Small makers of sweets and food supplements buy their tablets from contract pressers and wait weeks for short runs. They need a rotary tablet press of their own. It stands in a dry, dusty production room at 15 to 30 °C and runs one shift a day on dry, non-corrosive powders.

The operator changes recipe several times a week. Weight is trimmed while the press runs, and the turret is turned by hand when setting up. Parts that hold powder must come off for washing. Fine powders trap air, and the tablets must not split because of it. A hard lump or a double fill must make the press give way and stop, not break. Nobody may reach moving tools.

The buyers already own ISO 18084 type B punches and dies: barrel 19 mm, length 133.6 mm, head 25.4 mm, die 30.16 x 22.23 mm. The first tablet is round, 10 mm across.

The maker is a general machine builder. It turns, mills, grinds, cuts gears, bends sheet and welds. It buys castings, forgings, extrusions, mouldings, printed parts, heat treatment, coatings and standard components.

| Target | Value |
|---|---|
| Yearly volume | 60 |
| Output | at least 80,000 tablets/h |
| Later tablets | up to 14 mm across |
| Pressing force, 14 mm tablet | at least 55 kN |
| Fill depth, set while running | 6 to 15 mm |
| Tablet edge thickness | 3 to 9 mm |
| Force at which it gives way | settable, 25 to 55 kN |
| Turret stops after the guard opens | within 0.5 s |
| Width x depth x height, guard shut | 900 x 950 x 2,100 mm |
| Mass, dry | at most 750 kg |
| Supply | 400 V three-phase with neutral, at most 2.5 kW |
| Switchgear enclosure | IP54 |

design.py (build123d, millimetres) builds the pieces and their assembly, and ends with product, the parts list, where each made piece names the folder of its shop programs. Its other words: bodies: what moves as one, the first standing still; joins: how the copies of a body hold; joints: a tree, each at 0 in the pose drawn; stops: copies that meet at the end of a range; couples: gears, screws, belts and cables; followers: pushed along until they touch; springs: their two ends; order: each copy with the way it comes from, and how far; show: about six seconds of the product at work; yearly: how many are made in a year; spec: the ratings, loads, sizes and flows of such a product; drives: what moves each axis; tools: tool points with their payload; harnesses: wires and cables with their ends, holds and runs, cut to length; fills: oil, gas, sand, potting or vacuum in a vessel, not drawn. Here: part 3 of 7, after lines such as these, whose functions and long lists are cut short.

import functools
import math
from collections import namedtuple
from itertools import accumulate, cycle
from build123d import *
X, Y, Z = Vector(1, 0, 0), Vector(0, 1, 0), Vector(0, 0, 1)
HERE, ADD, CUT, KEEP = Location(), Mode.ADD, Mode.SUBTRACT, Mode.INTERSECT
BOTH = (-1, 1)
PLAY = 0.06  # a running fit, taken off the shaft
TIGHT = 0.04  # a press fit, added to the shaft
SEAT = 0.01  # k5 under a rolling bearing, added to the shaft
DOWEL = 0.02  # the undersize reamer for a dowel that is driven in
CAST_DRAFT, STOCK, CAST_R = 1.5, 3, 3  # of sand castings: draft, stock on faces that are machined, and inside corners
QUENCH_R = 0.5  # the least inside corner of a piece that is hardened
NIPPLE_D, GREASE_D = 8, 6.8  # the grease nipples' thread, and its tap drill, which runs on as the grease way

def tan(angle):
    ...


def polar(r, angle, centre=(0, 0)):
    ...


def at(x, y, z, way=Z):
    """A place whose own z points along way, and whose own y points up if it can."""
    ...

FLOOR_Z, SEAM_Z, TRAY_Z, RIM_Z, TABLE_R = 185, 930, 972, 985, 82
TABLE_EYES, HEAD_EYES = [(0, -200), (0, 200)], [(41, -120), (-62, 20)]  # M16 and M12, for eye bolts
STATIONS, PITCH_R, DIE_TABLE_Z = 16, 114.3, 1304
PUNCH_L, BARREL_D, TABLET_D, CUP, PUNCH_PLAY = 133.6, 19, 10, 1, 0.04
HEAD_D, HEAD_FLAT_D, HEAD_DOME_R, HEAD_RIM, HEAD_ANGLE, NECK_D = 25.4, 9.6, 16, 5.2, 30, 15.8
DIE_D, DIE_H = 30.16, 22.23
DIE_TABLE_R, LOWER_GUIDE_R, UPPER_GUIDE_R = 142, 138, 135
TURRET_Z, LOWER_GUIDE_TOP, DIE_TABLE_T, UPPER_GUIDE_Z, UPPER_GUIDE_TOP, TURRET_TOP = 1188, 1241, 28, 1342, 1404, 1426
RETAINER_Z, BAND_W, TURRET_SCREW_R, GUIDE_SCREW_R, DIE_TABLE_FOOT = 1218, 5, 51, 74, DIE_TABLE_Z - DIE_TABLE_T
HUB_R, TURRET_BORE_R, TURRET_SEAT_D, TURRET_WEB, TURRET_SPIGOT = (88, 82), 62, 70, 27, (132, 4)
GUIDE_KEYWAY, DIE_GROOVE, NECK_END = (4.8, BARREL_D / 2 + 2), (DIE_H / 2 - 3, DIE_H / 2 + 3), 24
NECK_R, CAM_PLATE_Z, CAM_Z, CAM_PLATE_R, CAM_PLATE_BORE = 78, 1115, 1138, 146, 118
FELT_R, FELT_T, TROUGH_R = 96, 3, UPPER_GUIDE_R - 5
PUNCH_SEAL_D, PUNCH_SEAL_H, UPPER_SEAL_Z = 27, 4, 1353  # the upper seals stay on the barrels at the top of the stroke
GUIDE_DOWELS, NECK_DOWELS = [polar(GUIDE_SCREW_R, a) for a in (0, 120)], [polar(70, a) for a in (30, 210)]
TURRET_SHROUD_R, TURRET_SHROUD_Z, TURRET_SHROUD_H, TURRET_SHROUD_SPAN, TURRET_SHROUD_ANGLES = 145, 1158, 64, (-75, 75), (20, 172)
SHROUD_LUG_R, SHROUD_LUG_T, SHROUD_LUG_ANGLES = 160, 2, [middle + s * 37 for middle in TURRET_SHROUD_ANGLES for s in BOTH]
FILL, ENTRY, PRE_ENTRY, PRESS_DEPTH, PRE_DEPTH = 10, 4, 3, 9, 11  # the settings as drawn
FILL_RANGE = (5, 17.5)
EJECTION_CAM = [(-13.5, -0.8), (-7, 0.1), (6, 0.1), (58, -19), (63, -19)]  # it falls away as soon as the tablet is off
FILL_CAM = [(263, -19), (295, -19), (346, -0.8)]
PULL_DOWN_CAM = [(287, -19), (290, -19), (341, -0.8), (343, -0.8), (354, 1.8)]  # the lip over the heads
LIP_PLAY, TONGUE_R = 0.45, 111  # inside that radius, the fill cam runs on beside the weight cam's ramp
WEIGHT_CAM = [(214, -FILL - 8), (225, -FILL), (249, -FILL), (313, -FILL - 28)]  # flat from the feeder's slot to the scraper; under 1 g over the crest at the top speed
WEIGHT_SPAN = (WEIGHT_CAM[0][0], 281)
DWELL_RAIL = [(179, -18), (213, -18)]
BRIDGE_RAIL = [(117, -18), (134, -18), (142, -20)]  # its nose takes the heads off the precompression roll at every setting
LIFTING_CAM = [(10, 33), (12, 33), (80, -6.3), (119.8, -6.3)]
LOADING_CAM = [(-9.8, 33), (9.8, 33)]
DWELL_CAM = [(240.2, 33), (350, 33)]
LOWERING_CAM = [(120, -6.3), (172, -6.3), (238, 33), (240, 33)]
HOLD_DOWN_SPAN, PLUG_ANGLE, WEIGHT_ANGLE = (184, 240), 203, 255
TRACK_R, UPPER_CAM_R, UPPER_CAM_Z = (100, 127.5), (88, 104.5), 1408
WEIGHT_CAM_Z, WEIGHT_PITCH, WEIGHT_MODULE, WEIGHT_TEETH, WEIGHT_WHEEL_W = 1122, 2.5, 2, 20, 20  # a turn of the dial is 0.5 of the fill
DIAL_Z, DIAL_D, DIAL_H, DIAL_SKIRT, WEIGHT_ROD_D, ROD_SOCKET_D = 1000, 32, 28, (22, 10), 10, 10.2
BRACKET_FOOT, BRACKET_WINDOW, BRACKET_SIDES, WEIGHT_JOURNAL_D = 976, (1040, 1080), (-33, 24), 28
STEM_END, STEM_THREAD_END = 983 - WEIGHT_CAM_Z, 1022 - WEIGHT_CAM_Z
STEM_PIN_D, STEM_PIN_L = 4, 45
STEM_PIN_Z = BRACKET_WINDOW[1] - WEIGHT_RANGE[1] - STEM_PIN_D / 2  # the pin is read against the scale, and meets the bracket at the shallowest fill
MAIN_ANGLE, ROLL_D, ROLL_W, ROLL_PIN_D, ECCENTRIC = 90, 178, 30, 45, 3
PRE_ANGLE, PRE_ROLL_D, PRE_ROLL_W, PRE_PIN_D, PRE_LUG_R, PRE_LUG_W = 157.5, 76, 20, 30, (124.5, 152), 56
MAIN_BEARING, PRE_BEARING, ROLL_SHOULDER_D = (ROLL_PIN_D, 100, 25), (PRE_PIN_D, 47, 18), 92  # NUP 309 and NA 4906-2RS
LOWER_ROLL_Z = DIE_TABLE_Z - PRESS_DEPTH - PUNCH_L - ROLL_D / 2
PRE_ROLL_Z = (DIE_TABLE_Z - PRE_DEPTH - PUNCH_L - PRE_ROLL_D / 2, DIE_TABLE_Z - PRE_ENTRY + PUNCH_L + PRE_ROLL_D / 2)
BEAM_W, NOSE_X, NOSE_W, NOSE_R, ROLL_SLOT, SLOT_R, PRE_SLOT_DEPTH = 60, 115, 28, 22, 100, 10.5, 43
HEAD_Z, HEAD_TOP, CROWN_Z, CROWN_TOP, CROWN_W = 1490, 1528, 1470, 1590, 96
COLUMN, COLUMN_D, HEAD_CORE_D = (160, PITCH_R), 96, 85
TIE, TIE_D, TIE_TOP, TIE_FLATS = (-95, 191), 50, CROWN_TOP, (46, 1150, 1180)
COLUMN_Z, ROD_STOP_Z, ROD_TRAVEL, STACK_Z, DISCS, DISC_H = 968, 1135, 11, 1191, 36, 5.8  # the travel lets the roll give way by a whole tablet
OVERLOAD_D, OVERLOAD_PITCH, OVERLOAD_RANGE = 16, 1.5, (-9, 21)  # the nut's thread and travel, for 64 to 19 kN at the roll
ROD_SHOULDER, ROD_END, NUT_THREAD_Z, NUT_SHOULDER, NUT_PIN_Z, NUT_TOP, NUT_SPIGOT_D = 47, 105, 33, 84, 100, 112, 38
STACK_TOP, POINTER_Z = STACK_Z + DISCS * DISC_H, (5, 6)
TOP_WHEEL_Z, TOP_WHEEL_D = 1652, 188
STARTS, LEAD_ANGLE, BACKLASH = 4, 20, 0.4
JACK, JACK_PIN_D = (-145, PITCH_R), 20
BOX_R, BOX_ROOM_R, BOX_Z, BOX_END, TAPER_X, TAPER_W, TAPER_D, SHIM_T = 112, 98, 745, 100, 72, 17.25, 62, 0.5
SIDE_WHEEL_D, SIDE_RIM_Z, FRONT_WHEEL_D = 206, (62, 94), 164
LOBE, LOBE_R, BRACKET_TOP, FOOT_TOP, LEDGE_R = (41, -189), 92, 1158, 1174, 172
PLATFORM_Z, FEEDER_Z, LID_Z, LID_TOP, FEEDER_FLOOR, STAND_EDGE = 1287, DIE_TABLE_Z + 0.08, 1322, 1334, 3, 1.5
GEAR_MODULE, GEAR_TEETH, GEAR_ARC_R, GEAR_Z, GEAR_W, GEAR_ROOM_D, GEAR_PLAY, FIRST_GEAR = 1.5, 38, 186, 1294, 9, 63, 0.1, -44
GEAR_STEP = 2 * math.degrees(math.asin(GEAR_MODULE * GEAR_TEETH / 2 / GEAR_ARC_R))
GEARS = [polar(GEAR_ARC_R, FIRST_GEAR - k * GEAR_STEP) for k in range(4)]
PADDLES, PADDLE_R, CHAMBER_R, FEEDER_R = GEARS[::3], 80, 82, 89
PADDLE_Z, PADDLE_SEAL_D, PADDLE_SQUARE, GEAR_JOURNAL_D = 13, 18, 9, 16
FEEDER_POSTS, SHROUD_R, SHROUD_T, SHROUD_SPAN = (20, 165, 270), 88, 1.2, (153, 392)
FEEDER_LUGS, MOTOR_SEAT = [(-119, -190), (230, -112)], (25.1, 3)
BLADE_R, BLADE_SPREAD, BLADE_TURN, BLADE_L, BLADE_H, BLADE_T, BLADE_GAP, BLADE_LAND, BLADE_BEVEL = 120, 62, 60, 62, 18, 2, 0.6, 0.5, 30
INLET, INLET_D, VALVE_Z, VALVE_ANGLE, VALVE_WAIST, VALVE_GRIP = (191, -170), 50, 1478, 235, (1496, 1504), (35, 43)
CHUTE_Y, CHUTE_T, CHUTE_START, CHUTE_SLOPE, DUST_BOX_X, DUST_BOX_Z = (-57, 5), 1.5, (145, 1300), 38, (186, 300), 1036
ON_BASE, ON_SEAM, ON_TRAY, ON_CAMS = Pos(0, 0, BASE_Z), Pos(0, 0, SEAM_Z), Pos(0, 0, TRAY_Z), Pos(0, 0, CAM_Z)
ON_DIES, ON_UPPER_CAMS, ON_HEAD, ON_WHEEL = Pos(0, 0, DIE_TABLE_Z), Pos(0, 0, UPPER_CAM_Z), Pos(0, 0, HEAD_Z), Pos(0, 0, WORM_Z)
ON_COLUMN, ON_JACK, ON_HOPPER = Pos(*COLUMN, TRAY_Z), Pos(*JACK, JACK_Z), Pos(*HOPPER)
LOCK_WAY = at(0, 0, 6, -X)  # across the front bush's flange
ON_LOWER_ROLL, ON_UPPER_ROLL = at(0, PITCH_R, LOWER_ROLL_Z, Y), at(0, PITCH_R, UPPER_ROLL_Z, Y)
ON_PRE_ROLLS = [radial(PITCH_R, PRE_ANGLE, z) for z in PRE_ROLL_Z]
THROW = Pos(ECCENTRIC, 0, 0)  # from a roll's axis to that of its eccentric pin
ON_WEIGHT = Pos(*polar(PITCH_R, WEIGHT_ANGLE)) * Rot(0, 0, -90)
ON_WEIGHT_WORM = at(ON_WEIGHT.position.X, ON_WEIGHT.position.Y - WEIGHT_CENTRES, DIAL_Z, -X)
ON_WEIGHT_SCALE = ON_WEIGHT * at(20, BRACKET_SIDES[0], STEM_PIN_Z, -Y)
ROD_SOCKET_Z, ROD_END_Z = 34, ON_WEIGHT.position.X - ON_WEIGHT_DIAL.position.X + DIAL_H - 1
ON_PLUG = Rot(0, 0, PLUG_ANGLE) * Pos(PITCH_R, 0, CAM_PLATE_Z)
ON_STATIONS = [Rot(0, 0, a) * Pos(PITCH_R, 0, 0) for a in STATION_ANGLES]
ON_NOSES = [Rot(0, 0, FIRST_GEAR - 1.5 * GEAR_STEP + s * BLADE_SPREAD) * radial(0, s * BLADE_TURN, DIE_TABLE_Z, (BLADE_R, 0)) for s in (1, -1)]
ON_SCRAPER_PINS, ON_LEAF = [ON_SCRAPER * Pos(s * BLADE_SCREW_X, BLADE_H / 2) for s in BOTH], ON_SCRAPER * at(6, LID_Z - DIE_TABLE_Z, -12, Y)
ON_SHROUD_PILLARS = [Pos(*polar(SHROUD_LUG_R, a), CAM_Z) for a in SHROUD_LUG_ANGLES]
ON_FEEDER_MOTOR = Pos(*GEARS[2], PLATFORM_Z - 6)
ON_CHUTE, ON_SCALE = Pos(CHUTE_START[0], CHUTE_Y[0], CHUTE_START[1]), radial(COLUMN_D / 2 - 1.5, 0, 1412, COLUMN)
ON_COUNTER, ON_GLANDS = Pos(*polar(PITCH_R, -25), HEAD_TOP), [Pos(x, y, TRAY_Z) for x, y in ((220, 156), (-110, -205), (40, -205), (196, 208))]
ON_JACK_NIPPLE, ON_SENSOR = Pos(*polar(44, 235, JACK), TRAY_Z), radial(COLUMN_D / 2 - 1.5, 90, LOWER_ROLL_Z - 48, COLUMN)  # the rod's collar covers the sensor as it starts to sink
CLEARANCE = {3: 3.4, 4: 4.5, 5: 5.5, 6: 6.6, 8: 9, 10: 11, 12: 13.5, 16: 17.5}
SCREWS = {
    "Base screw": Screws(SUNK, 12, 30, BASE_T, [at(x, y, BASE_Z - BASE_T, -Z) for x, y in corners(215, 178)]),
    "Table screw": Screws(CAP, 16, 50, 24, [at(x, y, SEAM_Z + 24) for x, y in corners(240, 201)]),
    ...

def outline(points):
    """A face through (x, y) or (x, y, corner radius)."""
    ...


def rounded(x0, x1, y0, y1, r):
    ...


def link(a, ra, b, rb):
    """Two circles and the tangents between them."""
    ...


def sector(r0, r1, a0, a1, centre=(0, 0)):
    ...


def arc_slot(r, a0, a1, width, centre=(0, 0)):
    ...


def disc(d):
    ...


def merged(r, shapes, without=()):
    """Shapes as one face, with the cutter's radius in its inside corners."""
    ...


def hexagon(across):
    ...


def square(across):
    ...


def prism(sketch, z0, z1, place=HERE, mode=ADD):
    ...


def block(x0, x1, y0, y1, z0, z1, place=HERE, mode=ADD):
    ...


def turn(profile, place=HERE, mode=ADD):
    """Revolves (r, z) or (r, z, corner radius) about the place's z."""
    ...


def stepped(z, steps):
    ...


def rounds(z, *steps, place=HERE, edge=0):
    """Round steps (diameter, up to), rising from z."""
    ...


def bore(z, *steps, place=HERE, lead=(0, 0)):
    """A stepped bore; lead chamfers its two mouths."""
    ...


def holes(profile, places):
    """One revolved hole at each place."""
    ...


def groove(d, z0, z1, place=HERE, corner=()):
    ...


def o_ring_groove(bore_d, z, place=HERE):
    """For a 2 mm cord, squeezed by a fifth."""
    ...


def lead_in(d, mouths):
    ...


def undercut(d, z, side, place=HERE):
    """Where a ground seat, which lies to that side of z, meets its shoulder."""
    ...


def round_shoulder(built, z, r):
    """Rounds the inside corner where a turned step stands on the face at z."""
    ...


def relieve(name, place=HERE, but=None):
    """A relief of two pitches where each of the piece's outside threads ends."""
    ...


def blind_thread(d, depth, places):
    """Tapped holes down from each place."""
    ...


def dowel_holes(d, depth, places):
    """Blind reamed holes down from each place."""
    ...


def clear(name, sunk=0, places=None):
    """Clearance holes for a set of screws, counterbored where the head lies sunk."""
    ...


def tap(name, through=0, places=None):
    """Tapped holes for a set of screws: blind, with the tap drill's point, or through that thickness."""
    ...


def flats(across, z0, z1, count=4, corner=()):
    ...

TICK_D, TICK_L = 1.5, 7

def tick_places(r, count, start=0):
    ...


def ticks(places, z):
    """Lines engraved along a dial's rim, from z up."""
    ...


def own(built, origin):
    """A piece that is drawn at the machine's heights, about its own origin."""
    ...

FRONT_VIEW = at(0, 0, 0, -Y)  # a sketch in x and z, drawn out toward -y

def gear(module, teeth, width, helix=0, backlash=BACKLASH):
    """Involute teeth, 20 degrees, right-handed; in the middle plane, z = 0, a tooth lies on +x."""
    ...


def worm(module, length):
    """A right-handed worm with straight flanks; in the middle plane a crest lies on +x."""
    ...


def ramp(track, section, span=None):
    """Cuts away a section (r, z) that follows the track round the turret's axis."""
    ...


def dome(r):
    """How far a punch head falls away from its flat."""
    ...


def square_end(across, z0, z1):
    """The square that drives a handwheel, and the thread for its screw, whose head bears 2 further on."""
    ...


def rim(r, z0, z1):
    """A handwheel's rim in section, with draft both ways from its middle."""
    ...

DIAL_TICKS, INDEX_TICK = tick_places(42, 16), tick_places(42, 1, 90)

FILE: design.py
def make_front_bush():
    with BuildPart() as p:
        rounds(-32, (44 - PLAY, 0), (84, 12), edge=1)
        bore(-32, (20, 12))
        clear("Front bush screw", places=[Pos(*polar(32, 120 * k), 12) for k in range(3)])
        ticks(INDEX_TICK, 12 - TICK_L)
        bore(0, (6, 26), (CLEARANCE[6], 43), place=LOCK_WAY)  # M6 lock screw
    return p.part


def make_thickness_dial():  # a line is 0.02 of the tablet's thickness
    with BuildPart() as p:
        turn([(0, 0), (42, 0), (42, 14), (22, 20), (0, 20)])
        bore(0, (36, 20), lead=(0, 1))
        ticks(DIAL_TICKS, 0)
    return p.part


def front_handwheel_pattern():
    r = FRONT_WHEEL_D / 2
    return turned([(0, -STOCK), (21.3, -STOCK), (22.5, 38, 6), (r - 18, 47), *rim(r, 47, 68), (r - 19, 68, 6), (r - 25, 62, 8), (0, 62)])


def make_front_handwheel():
    seat = (36 + 2 * TIGHT) / 2
    with BuildPart() as p:
        add(front_handwheel_pattern())
        turn([(0, -STOCK), (25, -STOCK), (25, 20), (seat, 20), (seat, 1), (seat - 0.5, 0), (0, 0)], mode=CUT)  # carries the dial
        bore(0, (20, 33), (14, 59), (30, 62))
        prism(square(14), 33, 59, mode=CUT)
    return p.part


def roll_slot(left):
    return rounded(left, ROLL_SLOT, -ROLL_W / 2 - 0.2, ROLL_W / 2 + 0.2, SLOT_R)


def nose_cheeks():
    """What is cut away on each side of the beam's nose, in plan."""
    end = COLUMN[0] + 2 * NOSE_R
    return [outline([(NOSE_X, s * BEAM_W), (NOSE_X, s * NOSE_W / 2, SLOT_R), (end, s * NOSE_W / 2), (end, s * BEAM_W)]) for s in BOTH]


def make_roll_beam():
    left, right = JACK[0], COLUMN[0]
    with BuildPart() as p:
        with BuildSketch(Plane(FRONT_VIEW)) as side:
            add(outline([(left - 22, -24, 16), (-20, -56, 60), (20, -56, 60), (NOSE_X, -42, 6), (NOSE_X, 24), (90, 33), (20, 38, 60), (-20, 38, 60), (left - 22, 20, 16)]))
            add(link((90, 7), 26, (right, 0), NOSE_R))
            fillet(side.vertices().sort_by_distance((NOSE_X, -20, 0))[0], 10.5)
        extrude(amount=BEAM_W / 2, both=True)
        for sketch in (*nose_cheeks(), roll_slot(left - 50)):
            prism(sketch, -60, 60, mode=CUT)
        bore(-BEAM_W, (ROLL_PIN_D, BEAM_W), place=FRONT_VIEW)
        bore(-BEAM_W, (JACK_PIN_D - DOWEL, BEAM_W), place=FRONT_VIEW * Pos(left, 0))
    return p.part


def roll(d, w, *seat):
    with BuildPart() as p:
        rounds(-w / 2, (d, w / 2), edge=1)
        bore(-w / 2, *seat, lead=(0.5, 0.5))
    return p.part


def make_main_roll():
    seat, shoulder = MAIN_BEARING[1] - 2 * SEAT, -MAIN_BEARING[2] / 2  # N7
    with BuildPart() as p:
        add(roll(ROLL_D, ROLL_W, (ROLL_SHOULDER_D, shoulder), (seat, ROLL_W / 2)))
        fillet(p.edges().filter_by_position(Axis.Z, shoulder - 0.1, shoulder + 0.1).sort_by(SortBy.LENGTH)[-1], 2 * QUENCH_R)
    return p.part


SHIELD_T, SHIELD_HUB = 1.5, (ROLL_W - MAIN_BEARING[2]) / 2 + 0.1


def make_roll_shield(d=MAIN_BEARING[1]):  # it centres the bearing in the slot, and its grease-filled gap keeps the powder out
    with BuildPart() as p:
        rounds(0, (d - 0.6, SHIELD_T), (60, SHIELD_HUB))
        bore(0, (ROLL_PIN_D + 0.1, SHIELD_T), (ROLL_PIN_D + 4, SHIELD_HUB))
        block(-31, 31, -2, 2, SHIELD_T, SHIELD_HUB, mode=CUT)  # grease way
    return p.part


def make_shoulder_shield():
    return make_roll_shield(ROLL_SHOULDER_D)


def make_pre_roll():
    return roll(PRE_ROLL_D, PRE_ROLL_W, (PRE_BEARING[1] - 2 * SEAT, PRE_ROLL_W / 2))  # N7


def grease_way(end, outlet=-MAIN_BEARING[2] / 2):
    """From the nipple in a pin's end to its journal."""
    turn([(0, outlet - 2 - 0.3 * GREASE_D), *stepped(outlet - 2, [(GREASE_D, end - 8), (NIPPLE_D, end)]), (0, end)], mode=CUT)
    bore(0, (3, 30), place=at(0, 0, outlet, X))


LOWER_PIN_GROOVE, PRE_PIN_GROOVE, PRE_PIN_NECK = (-BEAM_W / 2 - 1.85, -BEAM_W / 2), (-PRE_ROLL_W / 2 - 1.8, -PRE_ROLL_W / 2 - 0.2), (21.9, 30.1)


def make_lower_roll_pin():
    half = BEAM_W / 2
    with BuildPart() as p:
        rounds(-half - 5, (ROLL_PIN_D - PLAY, half), (55, half + 5), edge=1)
        undercut(ROLL_PIN_D - PLAY, half, -1)
        groove(42.5, *LOWER_PIN_GROOVE)  # DIN 471
        grease_way(half + 5)
    return p.part


def make_upper_roll_pin():
    half = CROWN_W / 2
    with BuildPart() as p:
        rounds(ROLL_W / 2 + 0.2, (55 - PLAY, half), (98, half + 10), (28, half + 24), edge=0.5)
        round_shoulder(p, half + 10, 0.8)
        rounds(-ROLL_W / 2, (ROLL_PIN_D - PLAY, ROLL_W / 2 + 0.2), place=THROW.inverse())
        turn([(0, -half), (17, -half), (18 - PLAY / 2, 1 - half), (18 - PLAY / 2, -ROLL_W / 2), (0, -ROLL_W / 2)])
        for d, z, place in ((55, half, HERE), (ROLL_PIN_D, ROLL_W / 2 + 0.2, THROW.inverse()), (36, -ROLL_W / 2, HERE)):
            undercut(d - PLAY, z, -1, place)
        flats(22, half + 11, half + 24, 2, [2 * QUENCH_R])
        for a in (90, 270):
            prism(arc_slot(38, a - 41.3, a + 41.3, CLEARANCE[10]), half, half + 10, mode=CUT)
        grease_way(half + 24)
    return p.part


def make_pre_roll_pin():
    half = PRE_ROLL_W / 2 + 0.2
    with BuildPart() as p:
        rounds(half, (38 - PLAY, 38), (22, 48), edge=0.5)
        round_shoulder(p, 38, 0.8)
        groove(34, *PRE_PIN_NECK, corner=[2 * QUENCH_R])  # for the set screw
        rounds(-half - 4, (PRE_PIN_D - PLAY, half + 1), place=THROW.inverse(), edge=0.5)
        groove(28.6, *PRE_PIN_GROOVE, THROW.inverse())  # DIN 471
        undercut(PRE_PIN_D - PLAY, half, -1, THROW.inverse())
        flats(17, 39, 48, 2, [2 * QUENCH_R])
        grease_way(48, 0)
    return p.part


# ---- Column, overload release and head
def column_pockets():
    """The window for the beam's nose, the scale's flat, its slot and the sensor's flat: outline, place and floor."""
    return [(rounded(-22, 22, -58, 36, 6.5), at(*COLUMN, LOWER_ROLL_Z, -X), 0), (rounded(-25, 25, -35, 35, 6.5), ON_SCALE, 0), (rounded(-3, 3, -20, 20, 2.6), ON_SCALE, -10),
            (rounded(-25, 25, -14, 14, 6.5), ON_SENSOR, 0)]


def make_column():
    with BuildPart() as p:
        rounds(COLUMN_Z, (COLUMN_D - PLAY, CROWN_Z - 16), (91 - PLAY, CROWN_TOP - 4), (90, CROWN_TOP + 18), place=Pos(*COLUMN), edge=1)
        relieve("Column", ON_COLUMN)
        bore(COLUMN_Z, (62, ROD_STOP_Z), (40, STACK_Z), (81, CROWN_TOP + 18), place=Pos(*COLUMN))
        for sketch, place, floor in column_pockets():
            prism(sketch, floor, 60, place, CUT)
        bore(-18, (12, 0), place=ON_SENSOR)  # M12x1
        tap("Column screw")
        tap("Scale screw", through=8)
        tap("Grease plug", through=9)
        tap("Clip screw", through=9, places=SCREWS["Clip screw"].places[:2])
        tap("Clip screw", places=SCREWS["Clip screw"].places[2:3])
    return own(p, ON_COLUMN)


SCALE_TICKS = [((3.5, 4 * k), (8.5, 4 * k)) for k in range(-4, 5)]


def make_overload_scale():
    with BuildPart() as p:
        prism(rounded(-10, 10, -34, 34, 3), 0, 1.5)
        prism(link((0, -17), 2.5, (0, 17), 2.5), 0, 1.5, mode=CUT)
        clear("Scale screw", places=[Pos(0, s * 27, 1.5) for s in BOTH])
        for (x0, y), (x1, _) in SCALE_TICKS:
            block(x0, x1, y - 0.1, y + 0.1, 1.2, 1.5, mode=CUT)
    return p.part


def make_column_cap():
    with BuildPart() as p:
        rounds(0, (112, 26), edge=2)
        prism(hexagon(65), 26, 46)
        bore(0, (90, 16), (90.5, 20), (52.2, 46))
    return p.part


def make_overload_rod():  # its foot meets the table at the end of its travel
    collar = LOWER_ROLL_Z - 46
    with BuildPart() as p:
        rounds(COLUMN_Z + ROD_TRAVEL, (40, collar), (61, ROD_STOP_Z), (40 - PLAY, STACK_TOP + ROD_SHOULDER), (OVERLOAD_D, STACK_TOP + ROD_END), edge=2)
        relieve("Overload rod", Pos(0, 0, ROD_STOP_Z))
        undercut(40 - PLAY, ROD_STOP_Z, 1)
        round_shoulder(p, collar, 3)
        prism(rounded(-NOSE_W / 2 - 6.5, NOSE_W / 2 + 6.5, -NOSE_R, 49, 6.5), -40, 40, at(0, 0, LOWER_ROLL_Z, X), CUT)
    return own(p, Pos(0, 0, ROD_STOP_Z))


def make_spring_plate():  # its groove is read against the scale
    with BuildPart() as p:
        rounds(0, (80.6, 13), edge=0.5)
        groove(79, *POINTER_Z)
        bore(0, (40.2, 10), (60 - 1.5 * SEAT, 13))  # M7, for the 51108 bearing
    return p.part


def make_overload_nut():  # the well over its thread is packed with molybdenum paste
    with BuildPart() as p:
        rounds(0, (60, NUT_SHOULDER), (NUT_SPIGOT_D - PLAY, NUT_TOP), edge=1)
        bore(0, (40.2, NUT_THREAD_Z), (OVERLOAD_D, NUT_THREAD_Z + 44), (18, NUT_TOP))  # at the rated force, the rod's shoulder meets the first floor
        bore(-30, (8, 30), place=at(0, 0, NUT_PIN_Z, Y))
    return p.part


def make_overload_adjuster():
    top = TOP_WHEEL_Z - STACK_TOP - 23
    with BuildPart() as p:
        rounds(NUT_SHOULDER, (60, CROWN_TOP - STACK_TOP - 3 - OVERLOAD_RANGE[1]), (52, top), (30, top + 31.5), edge=1)  # at the least force, its shoulder meets the cap
        bore(NUT_SHOULDER, (NUT_SPIGOT_D, NUT_TOP + 2), (25, NUT_TOP + 4), lead=(1, 0))
        bore(-31, (8 - DOWEL, 31), place=at(0, 0, NUT_PIN_Z, Y))
        square_end(22, top, top + 31.5)
    return p.part


def top_handwheel_pattern():
    r = TOP_WHEEL_D / 2
    return turned([(0, -STOCK), (25, -STOCK), (26, 0), (48, 18, 10), (r - 16, 28), *rim(r, 28, 52), (r - 26, 52, 4), (r - 32, 38, 8), (24, 32 + STOCK), (0, 32 + STOCK)])


def make_top_handwheel():
    with BuildPart() as p:
        add(top_handwheel_pattern())
        bore(-STOCK, (54, 0), (22, 32), (44, 36))
        prism(square(22), 0, 32, mode=CUT)
        blind_thread(6, 11, [Pos(TOP_WHEEL_D / 2 - 16, 0, 52)])  # for the knob
    return p.part


def make_tie_pillar():
    with BuildPart() as p:
        rounds(SEAM_Z + 2, (30, TRAY_Z), (TIE_D, CROWN_Z), (36 - PLAY, TIE_TOP - 7), (30, TIE_TOP + 32), edge=2.5)
        relieve("Tie pillar", ON_TRAY)
        flats(*TIE_FLATS, 2)
    return own(p, ON_TRAY)


def pre_roll_slot():
    return rounded(-49, 49, PITCH_R - PRE_LUG_R[0], 17, 6.5)


def pre_roll_seat(place):
    """The slot for a precompression roll, and the seat of its eccentric pin in the lug."""
    r0, r1 = (r - PITCH_R for r in PRE_LUG_R)
    prism(pre_roll_slot(), -PRE_SLOT_DEPTH, PRE_SLOT_DEPTH, place * THROW * Rot(-90, 0, 0), CUT)
    bore(r0 - 1, (38, r1 + 1), place=place * THROW)
    bore(16, (8, 30), (9, 90), place=place * THROW * at(0, 0, 26, X))  # M8 set screw


def head_casting():
    y0, y1 = PITCH_R - CROWN_W / 2, PITCH_R + CROWN_W / 2
    lug, high = PRE_LUG_W / 2, HEAD_TOP - PRE_ROLL_Z[1]
    with BuildPart() as p:
        prism(link((0, 0), UPPER_GUIDE_R, LOBE, LOBE_R), HEAD_Z, HEAD_TOP)
        fillet(p.edges().group_by(Axis.Z)[-1], 12)
        prism(outline([(-110, y0 + 30, 12), (-96, y0, 12), (COLUMN[0], y0), (COLUMN[0], y1), (-110, y1, 12)]), CROWN_Z, CROWN_TOP - 5)
        turn([(0, CROWN_Z - 16), (50, CROWN_Z - 16), (58, CROWN_Z - 8), (58, CROWN_Z - 2), (60, CROWN_Z - 1), (60, CROWN_TOP, 2), (0, CROWN_TOP)], Pos(*COLUMN))
        prism(link(TIE, 34, (TIE[0], y1 - 12), 34), CROWN_Z, TIE_TOP)
        rounds(HEAD_Z - 9, (110, HEAD_Z), place=Pos(LOBE[0] - 8, LOBE[1] - 22))
        prism(outline([(-lug, -lug, lug - 1), (lug, -lug, lug - 1), (lug, high), (-lug, high)]), PRE_LUG_R[0] - PITCH_R - 6, PRE_LUG_R[1] - PITCH_R, ON_PRE_ROLLS[1] * THROW)
        bore(CROWN_Z - 16, (HEAD_CORE_D, CROWN_TOP), place=Pos(*COLUMN))
    return p.part


def head_pads():
    """The faces that bear on the column and the pillars, or take a nut, a cam or a flange: outline and place."""
    return [(disc(100) - disc(HEAD_CORE_D), at(*COLUMN, CROWN_Z - 16, -Z)), (disc(116) - disc(HEAD_CORE_D), at(*COLUMN, CROWN_TOP)), (disc(TIE_D + 6), at(*TIE, CROWN_Z, -Z)),
            (disc(TIE_D + 2), at(*TIE, TIE_TOP)), (disc(120), at(0, 0, HEAD_Z, -Z)), (disc(110), at(0, 0, HEAD_TOP)), (rounded(-45, 45, -45, 45, 20), ON_UPPER_ROLL * THROW * Pos(0, 0, CROWN_W / 2))]


def make_head():
    with BuildPart() as p:
        add(head_casting())
        prism(roll_slot(-ROLL_SLOT), CROWN_Z - 20, CROWN_TOP, Pos(0, PITCH_R), CUT)
        bore(-CROWN_W / 2 - 2, (36, 0), (55, CROWN_W / 2), place=ON_UPPER_ROLL * THROW)
        pre_roll_seat(ON_PRE_ROLLS[1])
        for centre, d in (((0, 0), 40), (COLUMN, 91), (TIE, 36), ((PITCH_R, 0), 28)):  # the last lets the upper punches in
            bore(CROWN_Z - 16, (d, CROWN_TOP), place=Pos(*centre))
        bore(HEAD_Z - HEAD_TOP, (12, 0), place=ON_COUNTER)
        clear("Cam body screw")
        clear("Hold-down screw", sunk=8)
        tap("Entry clamp screw")
        tap("Clip screw")
        blind_thread(12, 22, [Pos(*centre, HEAD_TOP) for centre in HEAD_EYES])
    return own(p, ON_HEAD)

# ---- Turret and tooling
def at_stations(*steps, place):
    """The same stepped bore (diameter, up to) at each station, from a place beside the first."""
    holes([(0, 0), *stepped(0, steps), (0, steps[-1][1])], [station * place for station in ON_STATIONS])


def guide_dowel_hole(d, way):
    holes([(0, 0), (d / 2, 0), (d / 2, 34), (0, 34 + 0.3 * d)], [at(*centre, DIE_TABLE_Z - DIE_TABLE_T / 2, way) for centre in GUIDE_DOWELS])


def make_turret():  # the lower punch guide; die table and upper guide are screwed on so that the die pockets can be bored
    r, band, web, (spigot_d, spigot_h) = LOWER_GUIDE_R, BAND_W / 2, TURRET_Z + TURRET_WEB, TURRET_SPIGOT
    with BuildPart() as p:
        turn([(0, TURRET_Z), (r, TURRET_Z), (r, RETAINER_Z - band), (r - BAND_W, RETAINER_Z - band), (r - BAND_W, RETAINER_Z + band), (r, RETAINER_Z + band), (r, LOWER_GUIDE_TOP - 7),
              (DIE_TABLE_R, LOWER_GUIDE_TOP - 7), (DIE_TABLE_R, LOWER_GUIDE_TOP), (HUB_R[0], LOWER_GUIDE_TOP, 6), (HUB_R[0], DIE_TABLE_FOOT), (0, DIE_TABLE_FOOT)])
        rounds(web, (spigot_d - PLAY, DIE_TABLE_FOOT + spigot_h), edge=0.5)
        turn([(0, web), (TURRET_BORE_R, web, 3), (TURRET_BORE_R, DIE_TABLE_Z), (0, DIE_TABLE_Z)], mode=CUT)
        bore(TURRET_Z, (TURRET_SEAT_D, web), lead=(1, 0))
        at_stations((BARREL_D, LOWER_GUIDE_TOP - TURRET_Z - PUNCH_SEAL_H), (PUNCH_SEAL_D, LOWER_GUIDE_TOP - TURRET_Z), place=Pos(0, 0, TURRET_Z))
        at_stations((8, 30), place=at(0, 0, RETAINER_Z, X))
        clear("Turret screw")
        bore(TURRET_Z, (10.05, web), place=Pos(TURRET_SCREW_R, 0))  # driving dowel
        tap("Guide screw")
        guide_dowel_hole(8, -Z)
    return own(p, ON_DIES)


def make_die_table():
    with BuildPart() as p:
        rounds(DIE_TABLE_FOOT, (2 * DIE_TABLE_R, DIE_TABLE_Z))
        bore(DIE_TABLE_FOOT, (TURRET_SPIGOT[0], DIE_TABLE_Z), lead=(0.5, 0.5))
        at_stations((24, DIE_TABLE_T - DIE_H), (DIE_D, DIE_TABLE_T), place=Pos(0, 0, DIE_TABLE_FOOT))
        at_stations((8, 30), place=at(0, 0, DIE_TABLE_Z - DIE_H / 2, X))  # M8 die lock screw
        clear("Guide screw")
        dowel_holes(8 - DOWEL, DIE_TABLE_T, [Pos(*centre, DIE_TABLE_Z) for centre in GUIDE_DOWELS])
    return own(p, ON_DIES)


def make_upper_guide():
    (spigot_d, spigot_h), (width, roof) = TURRET_SPIGOT, GUIDE_KEYWAY
    with BuildPart() as p:
        turn([(0, DIE_TABLE_Z), (HUB_R[1], DIE_TABLE_Z), (HUB_R[1], UPPER_GUIDE_Z, 6), (UPPER_GUIDE_R, UPPER_GUIDE_Z), (UPPER_GUIDE_R, TURRET_TOP), (0, TURRET_TOP)])
        rounds(DIE_TABLE_Z - spigot_h, (spigot_d - PLAY, UPPER_GUIDE_Z), edge=0.5)
        bore(DIE_TABLE_Z - spigot_h, (2 * TURRET_BORE_R, UPPER_GUIDE_TOP), (2 * TROUGH_R, TURRET_TOP))
        at_stations((PUNCH_SEAL_D, UPPER_SEAL_Z + PUNCH_SEAL_H - UPPER_GUIDE_Z), (BARREL_D, UPPER_GUIDE_TOP - UPPER_GUIDE_Z), place=Pos(0, 0, UPPER_GUIDE_Z))
        with Locations(*[station * Pos(0, -width / 2, UPPER_GUIDE_Z) for station in ON_STATIONS]):
            Box(roof, width, UPPER_GUIDE_TOP - UPPER_GUIDE_Z, align=Align.MIN, mode=CUT)  # keyway for shaped tips
        clear("Guide screw", sunk=45)
        guide_dowel_hole(8, Z)
        blind_thread(10, 19, [Pos(s * GUIDE_SCREW_R, 0, UPPER_GUIDE_TOP) for s in BOTH])  # for the eye bolts that lift the turret
    return own(p, ON_DIES)


def make_oiling_ring():  # soaked in oil, it wipes the upper punches' barrels
    with BuildPart() as p:
        rounds(0, (2 * TROUGH_R - 0.4, FELT_T))
        bore(0, (2 * FELT_R, FELT_T))
        at_stations((BARREL_D - 0.4, FELT_T), place=HERE)
    return p.part


def make_turret_shroud():
    with BuildPart() as p:
        prism(sector(TURRET_SHROUD_R, TURRET_SHROUD_R + SHROUD_T, *TURRET_SHROUD_SPAN), 0, TURRET_SHROUD_H)
    return p.part


def make_shroud_lug():
    r = TURRET_SHROUD_R + SHROUD_T
    with BuildPart() as p:
        prism(outline([(r - 10, -28), (r + 2, -28, 3), (SHROUD_LUG_R + 9, -8, 8), (SHROUD_LUG_R + 9, 8, 8), (r + 2, 28, 3), (r - 10, 28)]), 0, SHROUD_LUG_T)
        bore(0, (2 * r, SHROUD_LUG_T))
        bore(0, (CLEARANCE[6], SHROUD_LUG_T), place=Pos(SHROUD_LUG_R, 0))
    return own(p, Pos(SHROUD_LUG_R, 0))


def punch(tip_l):
    """ISO 18084 type B, its head's flat at z = 0."""
    barrel, tip, cone = (BARREL_D - PUNCH_PLAY) / 2, (TABLET_D - PUNCH_PLAY) / 2, HEAD_RIM + (HEAD_D - NECK_D) / 2 * tan(HEAD_ANGLE)
    with BuildPart() as p:
        with BuildSketch(Plane.XZ):
            with BuildLine():
                Polyline((0, PUNCH_L - CUP), (0, 0), (HEAD_FLAT_D / 2, 0))
                TangentArc((HEAD_FLAT_D / 2, 0), (HEAD_D / 2, dome(HEAD_D / 2)), tangent=(1, 0))
                Polyline((HEAD_D / 2, dome(HEAD_D / 2)), (HEAD_D / 2, HEAD_RIM), (NECK_D / 2, cone), (NECK_D / 2, NECK_END - 2), (barrel, NECK_END), (barrel, PUNCH_L - tip_l - 7))
                TangentArc((tip, PUNCH_L - tip_l), (barrel, PUNCH_L - tip_l - 7), tangent=(0, -1))
                Polyline((tip, PUNCH_L - tip_l), (tip, PUNCH_L), (tip - 0.2, PUNCH_L))
                TangentArc((0, PUNCH_L - CUP), (tip - 0.2, PUNCH_L), tangent=(1, 0))
            make_face()
        revolve(axis=Axis.Z)
    return p.part


def make_upper_punch():
    return punch(8)


def make_lower_punch():
    return punch(24)


def make_die():  # ISO 18084 type B
    r, (low, high) = DIE_D / 2 - SEAT, DIE_GROOVE
    with BuildPart() as p:
        turn([(TABLET_D / 2, 0), (r - 0.8, 0), (r, 0.8), (r, low), (r - 2, low + 2), (r - 2, high - 2), (r, high), (r, DIE_H), (TABLET_D / 2 + 0.3, DIE_H), (TABLET_D / 2, DIE_H - 0.3)])
    return p.part


RETAINER_L = LOWER_GUIDE_R - 4.5 - PITCH_R - BARREL_D / 2


def make_punch_retainer():
    with BuildPart() as p:
        rounds(0, (7.9, RETAINER_L))
        chamfer(edges().sort_by(Axis.Z)[0], 0.5)
    return p.part


# ---- Cams
ROLL_ROOM_D, ROLL_ROOM_Y = ROLL_D + 9, PITCH_R - ROLL_W / 2 - 1
PRE_ROOM_D, BRIDGE_R = PRE_ROLL_D + 2 * ECCENTRIC + 2, (82, TRACK_R[1])


def roll_room():
    bore(ROLL_ROOM_Y - PITCH_R, (ROLL_ROOM_D, 60), place=ON_LOWER_ROLL)


def lower_lug():
    """The block that carries the lower precompression roll, in plan."""
    return Rot(0, 0, PRE_ANGLE) * rounded(*PRE_LUG_R, ECCENTRIC - PRE_LUG_W / 2, ECCENTRIC + PRE_LUG_W / 2, 3)


def cam_plate_outline():
    """With a ledge for the feeder bracket, an arm for the chute and ears for the shroud."""
    ears = [link(polar(CAM_PLATE_R - 10, a), 16, polar(SHROUD_LUG_R, a), 9) for a in SHROUD_LUG_ANGLES[1:]]
    return merged(10.5, [disc(2 * CAM_PLATE_R), sector(100, LEDGE_R, -112, -39), rounded(100, DUST_BOX_X[0] - 3, *CHUTE_Y, 2), lower_lug(), *ears])


def weight_cam_way():
    with BuildSketch() as s:
        add(sector(TRACK_R[0] - 0.1, TRACK_R[1] + 0.1, WEIGHT_SPAN[0] - 2, WEIGHT_SPAN[1] + 2))
        fillet(s.vertices(), 3.2)
    return s.sketch


def make_cam_plate():
    with BuildPart() as p:
        prism(cam_plate_outline(), CAM_PLATE_Z, CAM_Z)
        prism(lower_lug(), PRE_ROLL_Z[0] - PRE_LUG_W / 2, PRE_ROLL_Z[0] + PRE_LUG_W / 2)
        bore(CAM_PLATE_Z, (CAM_PLATE_BORE, CAM_Z))
        roll_room()
        pre_roll_seat(ON_PRE_ROLLS[0])
        prism(weight_cam_way(), CAM_PLATE_Z, CAM_Z, mode=CUT)
        bore(0, (26, 30), place=ON_PLUG)
        for name in ("Cam plate screw", "Stay screw", "Lower cam screw", "Bridge screw", "Pull-down screw", "Weight bracket screw"):
            clear(name, sunk=9)
        clear("Feeder bracket screw")
        dowel_holes(6 + DOWEL, CAM_Z - CAM_PLATE_Z, [Pos(*centre, CAM_Z) for centre in NECK_DOWELS])
        for name in ("Chute screw", "Plug screw", "Clip screw"):
            tap(name)
        blind_thread(5, 10, ON_SHROUD_PILLARS)
    return own(p, ON_CAMS)


def make_cam_plate_stay():
    high = CAM_PLATE_Z - TRAY_Z
    with BuildPart() as p:
        rounds(-20, (12, 0), (22, high - 10), (18, high), edge=1)
        relieve("Cam plate stay")
        tap("Stay screw", places=[Pos(0, 0, high + SCREWS["Stay screw"].grip)])
    return p.part


def lower_cam(track, foot=CAM_Z, radii=TRACK_R, span=None):
    flush, heights, span = DIE_TABLE_Z - PUNCH_L, {h for _, h in track}, span or (track[0][0], track[-1][0])
    prism(sector(*radii, *span), foot, flush + max(heights) + (len(heights) > 1))
    if len(heights) > 1:
        ramp(track, [(radii[0] - 5, flush), (radii[1] + 5, flush), (radii[1] + 5, flush + 30), (radii[0] - 5, flush + 30)], span)


def lap(r0, r1, a0, a1):
    """Where two cams run side by side, each gives way to the other."""
    with BuildSketch() as s:
        add(sector(r0, r1, a0, a1))
        fillet(s.vertices(), 4.2)
    return s.sketch


def fill_cam_lap():
    return lap(TONGUE_R, TRACK_R[1] + 15, FILL_CAM[0][0] - 8, WEIGHT_SPAN[1] + 2)


def weight_cam_lap():
    return lap(TRACK_R[0] - 15, TONGUE_R + 0.4, FILL_CAM[0][0] - 2, WEIGHT_SPAN[1] + 8)


def make_ejection_cam():
    with BuildPart() as p:
        lower_cam(EJECTION_CAM, CAM_Z + SHIM_T)
        roll_room()
        tap("Lower cam screw")
    return own(p, ON_CAMS)


def make_ejection_shim():  # its thickness is chosen to bring the punches 0 to 0.3 over the die table
    with BuildPart() as p:
        prism(sector(*TRACK_R, EJECTION_CAM[0][0], 50), CAM_Z, CAM_Z + SHIM_T)
        clear("Lower cam screw")
    return own(p, ON_CAMS)


def make_fill_cam():
    with BuildPart() as p:
        lower_cam(FILL_CAM)
        prism(fill_cam_lap(), CAM_Z, TURRET_Z, mode=CUT)
        tap("Lower cam screw")
    return own(p, ON_CAMS)


LIP_Z, LIP_WALL_R = DIE_TABLE_Z - PUNCH_L + HEAD_RIM + LIP_PLAY, TRACK_R[1] + 0.5


def make_pull_down_cam():
    lip, wall = LIP_Z, LIP_WALL_R
    with BuildPart() as p:
        prism(sector(PITCH_R + BARREL_D / 2 + 0.4, DIE_TABLE_R, PULL_DOWN_CAM[0][0], PULL_DOWN_CAM[-1][0]), CAM_Z, TURRET_Z - 2)
        ramp(PULL_DOWN_CAM, [(wall - 6, lip - 60), (wall, lip - 60), (wall, lip - tan(HEAD_ANGLE)), (wall - 6, lip + 5 * tan(HEAD_ANGLE))])
        tap("Pull-down screw")
    return own(p, ON_CAMS)


def make_weight_cam():
    with BuildPart() as p:
        lower_cam(WEIGHT_CAM, WEIGHT_CAM_Z, span=WEIGHT_SPAN)
        prism(weight_cam_lap(), WEIGHT_CAM_Z, TURRET_Z, mode=CUT)
        holes([(0, 0), (7, 0), (7, 22), (0, 22 + 7 / tan(59))], [ON_WEIGHT * Pos(0, 0, WEIGHT_CAM_Z)])
    return own(p, ON_CAMS)


def make_weight_stem():
    with BuildPart() as p:
        rounds(STEM_END, (20, 0), (14 + TIGHT, 20), edge=1.5)  # M20
        relieve("Weight stem")
        bore(-11, (STEM_PIN_D - DOWEL, 11), place=at(0, 0, STEM_PIN_Z - WEIGHT_CAM_Z, Y))
    return p.part


def make_weight_wheel():  # the stem's nut
    with BuildPart() as p:
        add(gear(WEIGHT_MODULE, WEIGHT_TEETH, WEIGHT_WHEEL_W - 6, LEAD_ANGLE))
        rounds(-WEIGHT_WHEEL_W / 2, (32, WEIGHT_WHEEL_W / 2), edge=0.5)
        bore(-WEIGHT_WHEEL_W / 2, (20, WEIGHT_WHEEL_W / 2))  # M20
    return p.part


WEIGHT_WORM_L, WEIGHT_WORM_GROOVE, WEIGHT_RING_Z = 20, (19.9, 24.1), 29


def make_weight_worm():
    with BuildPart() as p:
        rounds(-BRACKET_SIDES[1], (12 - PLAY, -14.9), (18, 16), (WEIGHT_JOURNAL_D - PLAY, 52), edge=0.5)
        add(worm(WEIGHT_MODULE, WEIGHT_WORM_L))
        groove(WEIGHT_JOURNAL_D - 4.4, *WEIGHT_WORM_GROOVE)  # for the screw that keeps it in
        o_ring_groove(WEIGHT_JOURNAL_D, WEIGHT_RING_Z)  # the ring's drag keeps the setting
        turn([(0, ROD_SOCKET_Z - 6), (ROD_SOCKET_D / 2, ROD_SOCKET_Z - 3), (ROD_SOCKET_D / 2, 52), (0, 52)], mode=CUT)
        tap("Weight rod screw", through=10, places=[ON_WEIGHT_WORM.inverse() * SCREWS["Weight rod screw"].places[0]])
    return p.part


def make_weight_rod():  # it leads out of the guard under the door
    return make_pin(WEIGHT_ROD_D, round(ROD_END_Z - ROD_SOCKET_Z))


WEIGHT_SCALE_TICKS = [((-9.5, FILL - depth), (-6.5 if depth % 5 else -3.5, FILL - depth)) for depth in range(FILL_RANGE[0], 19)]


def make_weight_scale():  # a line is 1 of the fill
    with BuildPart() as p:
        prism(rounded(-10, 10, -22, 22, 3), 0, 1.5)
        clear("Weight scale screw", places=[ON_WEIGHT_SCALE.inverse() * place for place in SCREWS["Weight scale screw"].places])
        for (x0, y), (x1, _) in WEIGHT_SCALE_TICKS:
            block(x0, x1, y - 0.1, y + 0.1, 1.2, 1.5, mode=CUT)
    return p.part


WEIGHT_TICKS = tick_places(DIAL_SKIRT[0] / 2, 10)  # a line is 0.05 of the fill
FLUTES, FLUTE_D, FLUTE_L = [polar(DIAL_D / 2 + 2.5, 36 * k) for k in range(10)], 8, 9


def make_weight_dial():
    with BuildPart() as p:
        rounds(0, DIAL_SKIRT, (DIAL_D, DIAL_H), edge=0.5)
        bore(0, (ROD_SOCKET_D, DIAL_H))
        with Locations(*[(*flute, DIAL_H) for flute in FLUTES]):
            Cylinder(FLUTE_D / 2, 2 * FLUTE_L, mode=CUT)
        ticks(WEIGHT_TICKS, 0)
        bore(0, (5, DIAL_D), place=at(0, 0, 15, X))  # M5 set screw
    return p.part


def weight_bracket_slots():
    """For the wheel and for the pointer, seen from the side."""
    half = WEIGHT_WHEEL_W / 2
    return [rounded(-40, 24.5, DIAL_Z - half, DIAL_Z + half + 0.1, 5.2), rounded(-40, 19, *BRACKET_WINDOW, 5.2)]


def make_weight_bracket():
    with BuildPart() as p:
        block(-18, 56, *BRACKET_SIDES, BRACKET_FOOT, CAM_PLATE_Z, ON_WEIGHT)
        for slot in weight_bracket_slots():
            prism(slot, -40, 40, ON_WEIGHT * FRONT_VIEW, CUT)
        block(-21, 18, -40, 40, CAM_PLATE_Z - 0.5, CAM_PLATE_Z, ON_WEIGHT, CUT)  # the cam stops here at the deepest fill
        bore(BRACKET_FOOT, (20.05, CAM_PLATE_Z), place=ON_WEIGHT)
        bore(-BRACKET_SIDES[1], (12, -15), (WEIGHT_JOURNAL_D, -BRACKET_SIDES[0]), place=ON_WEIGHT_WORM)
        lead_in(WEIGHT_JOURNAL_D, [ON_WEIGHT_WORM * at(0, 0, -BRACKET_SIDES[0], -Z)])
        tap("Weight worm screw", through=10)
        tap("Weight scale screw")
        tap("Weight bracket screw")
    return own(p, ON_WEIGHT * Pos(0, 0, DIAL_Z))


def make_dwell_rail():
    with BuildPart() as p:
        lower_cam(DWELL_RAIL, radii=(95, 134))
        bore(0, (26, 50), place=ON_PLUG)
        tap("Lower cam screw")
    return own(p, ON_CAMS)


def make_bridge_rail():
    with BuildPart() as p:
        lower_cam(BRIDGE_RAIL, radii=BRIDGE_R)
        roll_room()
        bore(-50, (PRE_ROOM_D, 30), place=ON_PRE_ROLLS[0] * THROW)
        tap("Bridge screw")
    return own(p, ON_CAMS)


def make_loading_plug():
    with BuildPart() as p:
        prism(link((0, 0), 16, (21, 0), 8), -5, 0)
        rounds(0, (25.9, DIE_TABLE_Z - PUNCH_L + DWELL_RAIL[0][1] - CAM_PLATE_Z))
        clear("Plug screw", places=[at(21, 0, -5, -Z)])
    return p.part


def make_cam_body():
    with BuildPart() as p:
        rounds(UPPER_CAM_Z, (2 * UPPER_CAM_R[0], CROWN_Z - 4), (116, HEAD_Z), edge=1)
        bore(UPPER_CAM_Z, (40, HEAD_Z))
        tap("Upper cam screw")
        tap("Cam body screw")
    return own(p, ON_UPPER_CAMS)


def upper_cam(track):
    """A segment whose bevelled edge runs under the upper punches' heads."""
    (r0, r1), rim_r, rim_z = UPPER_CAM_R, PITCH_R - HEAD_D / 2, DIE_TABLE_Z + PUNCH_L - HEAD_RIM
    section = [(r0 - 3, rim_z + tan(HEAD_ANGLE)), (rim_r - 1, rim_z + tan(HEAD_ANGLE)), (rim_r + 6, rim_z - 6 * tan(HEAD_ANGLE)), (rim_r + 6, rim_z + 50), (r0 - 3, rim_z + 50)]
    with BuildPart() as p:
        prism(sector(r0, r1, track[0][0], track[-1][0]), UPPER_CAM_Z, CROWN_Z)
        if len(track) > 2:
            ramp(track, section)
        else:
            turn(section, Pos(0, 0, track[0][1]), CUT)
        clear("Upper cam screw", sunk=7)
    return own(p, ON_UPPER_CAMS)


def make_lifting_cam():
    return upper_cam(LIFTING_CAM)


def make_loading_cam():
    return upper_cam(LOADING_CAM)


def make_dwell_cam():
    return upper_cam(DWELL_CAM)


def make_lowering_cam():
    return upper_cam(LOWERING_CAM)


def make_hold_down_cam():
    over = DIE_TABLE_Z + PUNCH_L + 7
    with BuildPart() as p:
        prism(sector(106, 126, *HOLD_DOWN_SPAN), over - 10, HEAD_Z)
        ramp(LOWERING_CAM, [(100, over - 60), (132, over - 60), (132, over), (100, over)], HOLD_DOWN_SPAN)
        tap("Hold-down screw")
    return own(p, ON_HEAD)


# ---- Feeder
def feeder_stand(z0, z1, tail, tail_r):
    with BuildSketch() as s:
        add(link(LOBE, LOBE_R, tail, tail_r))
        Circle(TURRET_SHROUD_R + 2.5, mode=CUT)
        fillet([v for v in s.vertices() if math.hypot(v.X, v.Y) < TURRET_SHROUD_R + 2.6], 4)
    prism(s.sketch, z0, z1)
    chamfer(edges().group_by(Axis.Z)[-1] + edges().group_by(Axis.Z)[0], STAND_EDGE)
    clear("Feeder post screw", sunk=9)


def make_feeder_bracket():
    with BuildPart() as p:
        feeder_stand(CAM_Z, BRACKET_TOP, (110, -124), 48)
        bore(CAM_Z, (26, BRACKET_TOP), place=Pos(*GEARS[2]))
        for name in ("Feeder bracket screw", "Feeder foot screw"):
            tap(name, through=BRACKET_TOP - CAM_Z)
    return own(p, Pos(*LOBE, CAM_Z))


def make_feeder_foot():
    with BuildPart() as p:
        feeder_stand(BRACKET_TOP, FOOT_TOP, (108, -135), 42)
        bore(BRACKET_TOP, (48, FOOT_TOP), place=Pos(*GEARS[2]))
        clear("Feeder foot screw")
    return own(p, Pos(*LOBE, BRACKET_TOP))


def make_feeder_post():  # the shim under it is chosen to set the feeder 0.05 to 0.1 over the die table
    high = PLATFORM_Z - FOOT_TOP
    with BuildPart() as p:
        rounds(SHIM_T, (18, high), edge=0.5)
        tap("Feeder post screw", places=[at(0, 0, -27, -Z)])
        tap("Platform screw", places=[Pos(0, 0, high + 7)])
        tap("Shroud screw", through=19, places=[at(10.2, 0, place.position.Z - FOOT_TOP, X) for place in SCREWS["Shroud screw"].places[:2]])
    return p.part


def make_feeder_shroud():
    with BuildPart() as p:
        prism(sector(SHROUD_R, SHROUD_R + SHROUD_T, *SHROUD_SPAN, LOBE), FOOT_TOP, PLATFORM_Z - 0.5)
        clear("Shroud screw")
    return own(p, Pos(*LOBE, FOOT_TOP))


def feeder_outline():
    """The two chambers, the inlet and the bosses of the lid's screws."""
    return [link(PADDLES[0], FEEDER_R, PADDLES[1], FEEDER_R), Pos(*INLET) * disc(64), *[Pos(place.position.X, place.position.Y) * disc(14) for place in SCREWS["Lid screw"].places]]


def feeder_lugs():
    return [link(lug, 13, paddle, 50) for lug, paddle in zip(FEEDER_LUGS, PADDLES[::-1])]


def make_feeder_platform():
    chute = outline([(100, CHUTE_Y[0] - 4), (260, CHUTE_Y[0] - 4), (260, 0), (100, 0)])
    with BuildPart() as p:
        prism(merged(6.5, [feeder_outline()[0], Pos(*LOBE) * disc(2 * LOBE_R), *feeder_lugs()], [disc(2 * DIE_TABLE_R + 2), chute]), PLATFORM_Z, FEEDER_Z)
        rounds(0, (44, 6), place=ON_FEEDER_MOTOR)
        for centre in GEARS:
            bore(PLATFORM_Z - 6, (GEAR_JOURNAL_D + 2, GEAR_Z), (GEAR_ROOM_D, FEEDER_Z), place=Pos(*centre))
        bore(0, MOTOR_SEAT, place=ON_FEEDER_MOTOR)
        for lug in FEEDER_LUGS:
            bore(PLATFORM_Z, (8.2, FEEDER_Z), place=Pos(*lug))
        clear("Platform screw", sunk=11)
        clear("Feeder motor screw")
    return own(p, Pos(*LOBE, FEEDER_Z))


def feeder_body_outline():
    """With noses for the take-off blade and the scraper."""
    noses = [outline([*[tuple((place * Pos(s * 22, 0)).position)[:2] for s in BOTH], paddle]) for place, paddle in zip(ON_NOSES, PADDLES)]
    return merged(4.5, [*feeder_outline(), *feeder_lugs(), *noses], [disc(2 * HUB_R[1] + 20)])


FEEDER_ROOMS = [*[(2 * CHAMBER_R, centre) for centre in PADDLES], (47, INLET), (50, polar(166, FIRST_GEAR - 1.5 * GEAR_STEP))]  # the last leads from one chamber to the other


def die_slot():
    return arc_slot(PITCH_R, -106, -32, 18)


def nose_relief():
    """Under it the lower punches pass until they are drawn below the die table."""
    return arc_slot(PITCH_R, -18, 0, 16)


def make_feeder_body():
    with BuildPart() as p:
        prism(feeder_body_outline(), FEEDER_Z, LID_Z)
        for d, centre in FEEDER_ROOMS:
            bore(FEEDER_Z + FEEDER_FLOOR, (d, LID_Z), place=Pos(*centre))
        prism(die_slot(), FEEDER_Z, LID_Z, mode=CUT)
        prism(nose_relief(), FEEDER_Z, FEEDER_Z + BLADE_GAP, mode=CUT)
        for d, centres in ((PADDLE_SEAL_D, PADDLES), (8, FEEDER_LUGS)):  # M8 in the lugs
            holes([(0, FEEDER_Z), (d / 2, FEEDER_Z), (d / 2, LID_Z), (0, LID_Z)], [Pos(*centre) for centre in centres])
        for name in ("Lid screw", "Blade screw", "Scraper spring screw"):
            tap(name)
        blind_thread(4, 8, ON_SCRAPER_PINS)
    return own(p, Pos(*LOBE, FEEDER_Z))


def make_feeder_lid():
    with BuildPart() as p:
        prism(merged(4.5, feeder_outline(), [disc(2 * HUB_R[1] + 20)]), LID_Z, LID_TOP)
        bore(LID_Z, (INLET_D - 4, LID_Z + 2), (INLET_D, LID_TOP), place=Pos(*INLET))
        clear("Lid screw")
    return own(p, Pos(*LOBE, LID_Z))


def feeder_gear():
    with Locations((0, 0, GEAR_W / 2)):
        add(gear(GEAR_MODULE, GEAR_TEETH, GEAR_W, backlash=GEAR_PLAY))


def make_paddle_gear():  # the gears run in food-grade grease
    with BuildPart() as p:
        add(make_idler_gear())
        prism(square(PADDLE_SQUARE), -7, GEAR_W, mode=CUT)
    return p.part


PADDLE_SHAFT_L = LID_Z - GEAR_Z - SHIM_T - 1


def make_paddle_shaft():  # it is plucked out of its gear, and the feeder then slides off for cleaning
    with BuildPart() as p:
        rounds(-6, (12, PADDLE_SHAFT_L), edge=0.5)
        flats(PADDLE_SQUARE - PLAY, -7, GEAR_W)
        flats(PADDLE_SQUARE - PLAY, PADDLE_Z, 30)
    return p.part


def make_idler_gear():
    with BuildPart() as p:
        feeder_gear()
        rounds(-7, (GEAR_JOURNAL_D - PLAY, 1), edge=0.5)
    return p.part


def make_motor_gear():
    with BuildPart() as p:
        feeder_gear()
        bore(0, (8 + PLAY, GEAR_W))
        block(3 + PLAY, 5, -4, 4, 0, GEAR_W)  # the flat
    return p.part


def make_paddle():
    with BuildPart() as p:
        with BuildSketch() as star:
            Circle(18)
            with PolarLocations(PADDLE_R / 2, 8):
                SlotOverall(PADDLE_R, 5)
            fillet([v for v in star.vertices() if math.hypot(v.X, v.Y) < 19], 3)
            Rectangle(PADDLE_SQUARE, PADDLE_SQUARE, mode=CUT)
        extrude(amount=14)
    return p.part
